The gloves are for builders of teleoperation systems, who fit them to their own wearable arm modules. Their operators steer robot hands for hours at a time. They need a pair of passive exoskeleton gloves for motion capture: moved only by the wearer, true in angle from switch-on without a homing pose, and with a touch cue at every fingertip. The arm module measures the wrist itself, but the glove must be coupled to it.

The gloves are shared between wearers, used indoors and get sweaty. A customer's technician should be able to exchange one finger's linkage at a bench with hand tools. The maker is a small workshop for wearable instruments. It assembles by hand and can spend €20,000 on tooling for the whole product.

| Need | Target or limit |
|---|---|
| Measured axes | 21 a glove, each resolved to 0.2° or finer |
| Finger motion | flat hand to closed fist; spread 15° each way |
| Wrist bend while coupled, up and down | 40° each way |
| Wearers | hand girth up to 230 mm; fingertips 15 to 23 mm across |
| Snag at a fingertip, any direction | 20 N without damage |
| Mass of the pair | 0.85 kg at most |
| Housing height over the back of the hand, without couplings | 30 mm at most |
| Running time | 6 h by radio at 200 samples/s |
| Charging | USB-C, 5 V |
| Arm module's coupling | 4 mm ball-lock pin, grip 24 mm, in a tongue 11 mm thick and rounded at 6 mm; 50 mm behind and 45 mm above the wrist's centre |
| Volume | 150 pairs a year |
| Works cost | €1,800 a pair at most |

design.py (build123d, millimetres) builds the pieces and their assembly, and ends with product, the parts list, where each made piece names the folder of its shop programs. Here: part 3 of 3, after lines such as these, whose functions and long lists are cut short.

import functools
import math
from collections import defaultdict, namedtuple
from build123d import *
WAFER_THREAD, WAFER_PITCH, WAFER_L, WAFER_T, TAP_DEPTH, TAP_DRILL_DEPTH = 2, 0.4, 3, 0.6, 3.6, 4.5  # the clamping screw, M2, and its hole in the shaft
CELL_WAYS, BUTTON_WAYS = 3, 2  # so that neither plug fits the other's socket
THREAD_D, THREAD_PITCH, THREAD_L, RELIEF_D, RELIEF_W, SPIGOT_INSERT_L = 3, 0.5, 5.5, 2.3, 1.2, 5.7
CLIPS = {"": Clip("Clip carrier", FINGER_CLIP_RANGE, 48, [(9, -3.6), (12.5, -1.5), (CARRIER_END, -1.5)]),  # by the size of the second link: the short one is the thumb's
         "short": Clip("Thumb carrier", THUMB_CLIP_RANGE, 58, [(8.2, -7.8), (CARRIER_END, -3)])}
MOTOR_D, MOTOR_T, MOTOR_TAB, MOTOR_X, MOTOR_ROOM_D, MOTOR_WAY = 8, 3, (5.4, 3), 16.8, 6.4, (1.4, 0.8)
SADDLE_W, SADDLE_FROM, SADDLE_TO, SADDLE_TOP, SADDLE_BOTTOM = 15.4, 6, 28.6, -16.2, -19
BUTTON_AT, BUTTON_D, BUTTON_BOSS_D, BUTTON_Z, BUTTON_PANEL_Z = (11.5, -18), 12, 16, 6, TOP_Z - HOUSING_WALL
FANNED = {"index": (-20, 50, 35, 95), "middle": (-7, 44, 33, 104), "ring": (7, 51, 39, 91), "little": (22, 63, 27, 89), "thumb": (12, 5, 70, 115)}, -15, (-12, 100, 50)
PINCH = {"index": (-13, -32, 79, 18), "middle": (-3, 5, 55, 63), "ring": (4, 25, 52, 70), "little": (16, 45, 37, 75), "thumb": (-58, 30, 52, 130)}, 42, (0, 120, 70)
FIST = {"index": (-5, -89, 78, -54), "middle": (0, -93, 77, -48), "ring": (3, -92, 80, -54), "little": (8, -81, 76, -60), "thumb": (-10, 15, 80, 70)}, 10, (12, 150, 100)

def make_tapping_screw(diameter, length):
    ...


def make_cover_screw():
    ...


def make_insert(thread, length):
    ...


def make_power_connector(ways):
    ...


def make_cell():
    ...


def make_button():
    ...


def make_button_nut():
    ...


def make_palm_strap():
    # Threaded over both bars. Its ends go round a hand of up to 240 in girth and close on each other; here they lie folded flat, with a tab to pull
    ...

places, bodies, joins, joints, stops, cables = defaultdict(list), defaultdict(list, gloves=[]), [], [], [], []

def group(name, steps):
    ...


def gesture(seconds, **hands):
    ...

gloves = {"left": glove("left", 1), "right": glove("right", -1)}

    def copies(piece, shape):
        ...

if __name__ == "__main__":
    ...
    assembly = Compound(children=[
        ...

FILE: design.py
        *copies("Power connector", make_power_connector(CELL_WAYS)),  # Power connector
        *copies("Button connector", make_power_connector(BUTTON_WAYS)),  # Button connector
        *copies("Cell", make_cell()),  # Cell
        *copies("Power button", make_button()),  # Power button
        *copies("Button nut", make_button_nut()),  # Button nut
        *copies("Palm strap", make_palm_strap()),  # Palm strap
        *copies("Link screw", make_tapping_screw(1.6, 5)),  # Link screw
        *copies("Saddle screw", make_tapping_screw(1.6, 6)),  # Saddle screw
        *copies("Lid screw", make_tapping_screw(1.6, 4)),  # Lid screw
        *copies("Board screw", make_tapping_screw(2.2, 6.5)),  # Board screw
        *copies("Cover screw", make_cover_screw()),  # Cover screw
        *copies("Insert", make_insert(2, 4)),  # Insert
        *copies("Spigot insert", make_insert(THREAD_D, SPIGOT_INSERT_L)),  # Spigot insert
    ])

    GREY, RUBBER, ANODISED = "#4c525e paint", "#4c525e rubber", "#6c727e anodised aluminium"
    made = {"Yoke": ("aluminium 6061-T6", ANODISED), "Apex tongue": ("aluminium 7075-T6", ANODISED), "Pivot shaft": ("aluminium 7075-T6", "aluminium"), "Spigot screw": ("brass C360", "brass"),
            "Hand pad": ("foam", RUBBER), **{name: ("FR4", "black plastic") for name in ("Encoder board", "Roll encoder board", "Main board left", "Main board right")}}
    bearings = {"Pivot bearing": ("MR106ZZ ball bearing 6x10x3, static rating 218 N", 0.5, 0.2), "Thin bearing": ("6700ZZ ball bearing 10x15x4, stainless", 1.3, 0.6)}
    bought = {
        **{f"{kind} {ring} ring": {"bought": name, "material": "stainless steel 420", "finish": "steel", "grams": grams}
           for kind, (name, *masses) in bearings.items() for ring, grams in zip(("outer", "inner"), masses)},
        "Shim": {"bought": "shim ring 6 x 7 x 0.3, stainless", "material": "stainless steel 304", "finish": "steel", "grams": 0.02},
        "Pivot screw": {"bought": "wafer head screw M2x3, head 7 x 0.6, stainless, with thread lock", "material": "stainless steel 304", "finish": "steel", "grams": 0.24,
                        "threads": [{"male": True, "d": WAFER_THREAD, "pitch": WAFER_PITCH, "from": [0, 0, 0], "to": [0, 0, -WAFER_L]}]},
        "Wrist bush": {"bought": "flanged polymer plain bearing 4 x 5.5 x 4, flange 9.5 x 0.75", "material": "PA6", "finish": "dark grey plastic", "grams": 0.12},
        "Foam dot": {"bought": "self-adhesive soft polyurethane foam dot 7 x 1.6", "material": "foam", "finish": "black rubber", "grams": 0.02},
        "Lead keeper": {"bought": "silicone cord 3.5, cut to 4", "material": "silicone", "finish": "black rubber", "grams": 0.04},
        "Tongue dowel": {"bought": "ISO2338 1.5x8"},
        "Sensor magnet": {"bought": "NdFeB N42 disc magnet 4 x 1.5, diametrically magnetised", "material": "steel", "finish": "nickel", "grams": 0.14},
        "Vibration motor": {"bought": "coin vibration motor 0830, 3 V 0.2 W, with leads", "material": "steel", "finish": "steel", "grams": 0.9},
        "Turret pin": {"bought": "ISO2338 4x16"},
        "Elbow pin": {"bought": "ISO2338 4x22"},
        "Light guide": {"bought": "light pipe 2 x 2", "material": "PC", "finish": "clear", "grams": 0.01},
        "Encoder connector": {"bought": "JST XSR 8-way connector, socket and keyed plug, 0.2 A", "material": "PA6", "finish": "white plastic", "grams": 0.03},
        "Digit connector": {"bought": "JST SUR 8-way connector, socket and keyed plug, 0.5 A", "material": "PA6", "finish": "white plastic", "grams": 0.1},
        "Power connector": {"bought": "JST SH 3-way connector, socket and keyed plug, 1 A", "material": "PA6", "finish": "white plastic", "grams": 0.12},
        "Button connector": {"bought": "JST SH 2-way connector, socket and keyed plug, 1 A", "material": "PA6", "finish": "white plastic", "grams": 0.1},
        "Cell": {"bought": "lithium polymer pouch cell 803448, 3.7 V 1500 mAh, with protection circuit and thermistor", "material": "aluminium", "finish": "aluminium", "grams": 29},
        "Power button": {"bought": "momentary metal push switch 12 mm, short body, 24 V 2 A", "material": "aluminium", "finish": "#dfe2e8 anodised aluminium", "grams": 4,
                         "threads": [{"male": True, "d": BUTTON_D, "pitch": 0.75, "from": [0, 0, 0], "to": [0, 0, -9]}]},
        "Button nut": {"bought": "panel nut M12x0.75", "material": "brass", "finish": "nickel", "grams": 1,
                       "threads": [{"male": False, "d": BUTTON_D, "pitch": 0.75, "from": [0, 0, 0], "to": [0, 0, 2]}]},
        "Palm strap": {"bought": "back-to-back hook-and-loop tape 25 x 1, cut to 300", "material": "fabric", "finish": RUBBER, "grams": 3.5},
        "Finger band": {"bought": "back-to-back hook-and-loop tape 10 x 0.7, cut to 100", "material": "fabric", "finish": RUBBER, "grams": 0.4},
        "Link screw": {"bought": "TAPPING 1.6x5", "finish": "blackened steel"},
        "Saddle screw": {"bought": "TAPPING 1.6x6", "finish": "blackened steel"},
        "Lid screw": {"bought": "TAPPING 1.6x4", "finish": "blackened steel"},
        "Board screw": {"bought": "TAPPING 2.2x6.5"},
        "Cover screw": {"bought": "ISO4762 M2x8", "finish": "blackened steel"},  # with thread lock, like the button's nut
        "Insert": {"bought": "INSERT M2x4"},
        "Spigot insert": {"bought": "INSERT M3x5.7"},
    }

    def piece(name):
        material, finish = made.get(name, ("PA12", GREY))
        return bought.get(name) or {"folder": name.lower().replace(" ", "_"), "material": material, "finish": finish}

    product = {
        "name": "Hand motion capture exoskeleton gloves, pair",
        "yearly": 150,
        "pieces": {name: piece(name) for name in places},
        "bodies": bodies,
        "joins": joins,
        "joints": joints,
        "stops": stops,
        # Each glove's supply. 5 V, 0.7 A: USB-C to the charger (294 mA, stopped by the cell's thermistor) and, while it is plugged in, past the cell to the regulator.
        # A TVS array right behind the USB-C socket clamps both data lines to ground.
        # 3.7 V, 1 A: the protected cell, by its three wires, through a 1.1 A resettable fuse and a switching transistor to the regulator.
        # The button's two wires, on a two-way plug beside the cell's three-way one, switch the regulator on; the controller holds it on, and lets go at a long press.
        # 3.3 V, 1 A at most. On the cell, at 200 Hz: controller and radio 100 mA; 21 encoders that draw 8.5 mA for 0.5 ms a sample and sleep between, 19 mA;
        # five motors of 70 mA, a tenth of the time, 35 mA. That is 154 mA, and 8.8 h from nine tenths of the cell.
        # Each digit is a chain of ready-made leads, each with its own plug at both ends, from its socket on the main board through the two sockets of every encoder board.
        # Their seven cores are 3.3 V, the motor's line, data, data return, clock, select and ground. A board passes six straight through, and takes data from its lower
        # socket through its chip to its upper one; a lead between like sockets crosses data and return. The motor's plug, in the last board's lower socket, bridges the two.
        # The lead from the main board runs uncrossed to an upper socket, whose pins count from the other end: data is the controller's MISO, and return its MOSI.
        # So a digit's encoders form one SPI chain with a select line of its own; its motor hangs on a low-side AO3400A with a diode. There are no drives, brakes or fans.
        # A lead is threaded, plug endwise, and taped to its tongue before that goes into its fork. A ribbon, 2.1 wide, is listed by its thickness
        "cables": cables,
        "order": [*gloves["left"][1], group("right glove", gloves["right"][1]), {"put": ["@right glove"], "from": [-1, 0, 0], "travel": 50}],
        "show": [gesture(0.8, left=FANNED, right=FANNED), gesture(1.3, left=PINCH, right=FANNED), gesture(1.4, left=FANNED, right=PINCH), gesture(1.6, left=FIST, right=FIST), gesture(1.5)],
        "stands": False,  # worn
        "drives": [],  # the wearer moves every axis
        "tools": [{"on": f"Clip saddle-{k + 1}", "at": (at * Pos(MOTOR_X, 0, SADDLE_BOTTOM)).position, "payload_kg": 0} for k, at in enumerate(places["Clip saddle"])],
        "spec": {"grams": 700, "volts": 3.7, "run_hours": 6, "loads": [{"on": f"{clip.piece}-1", "newtons": 20, "way": [0, 0, -1]} for clip in CLIPS.values()]},  # a fingertip that snags
    }
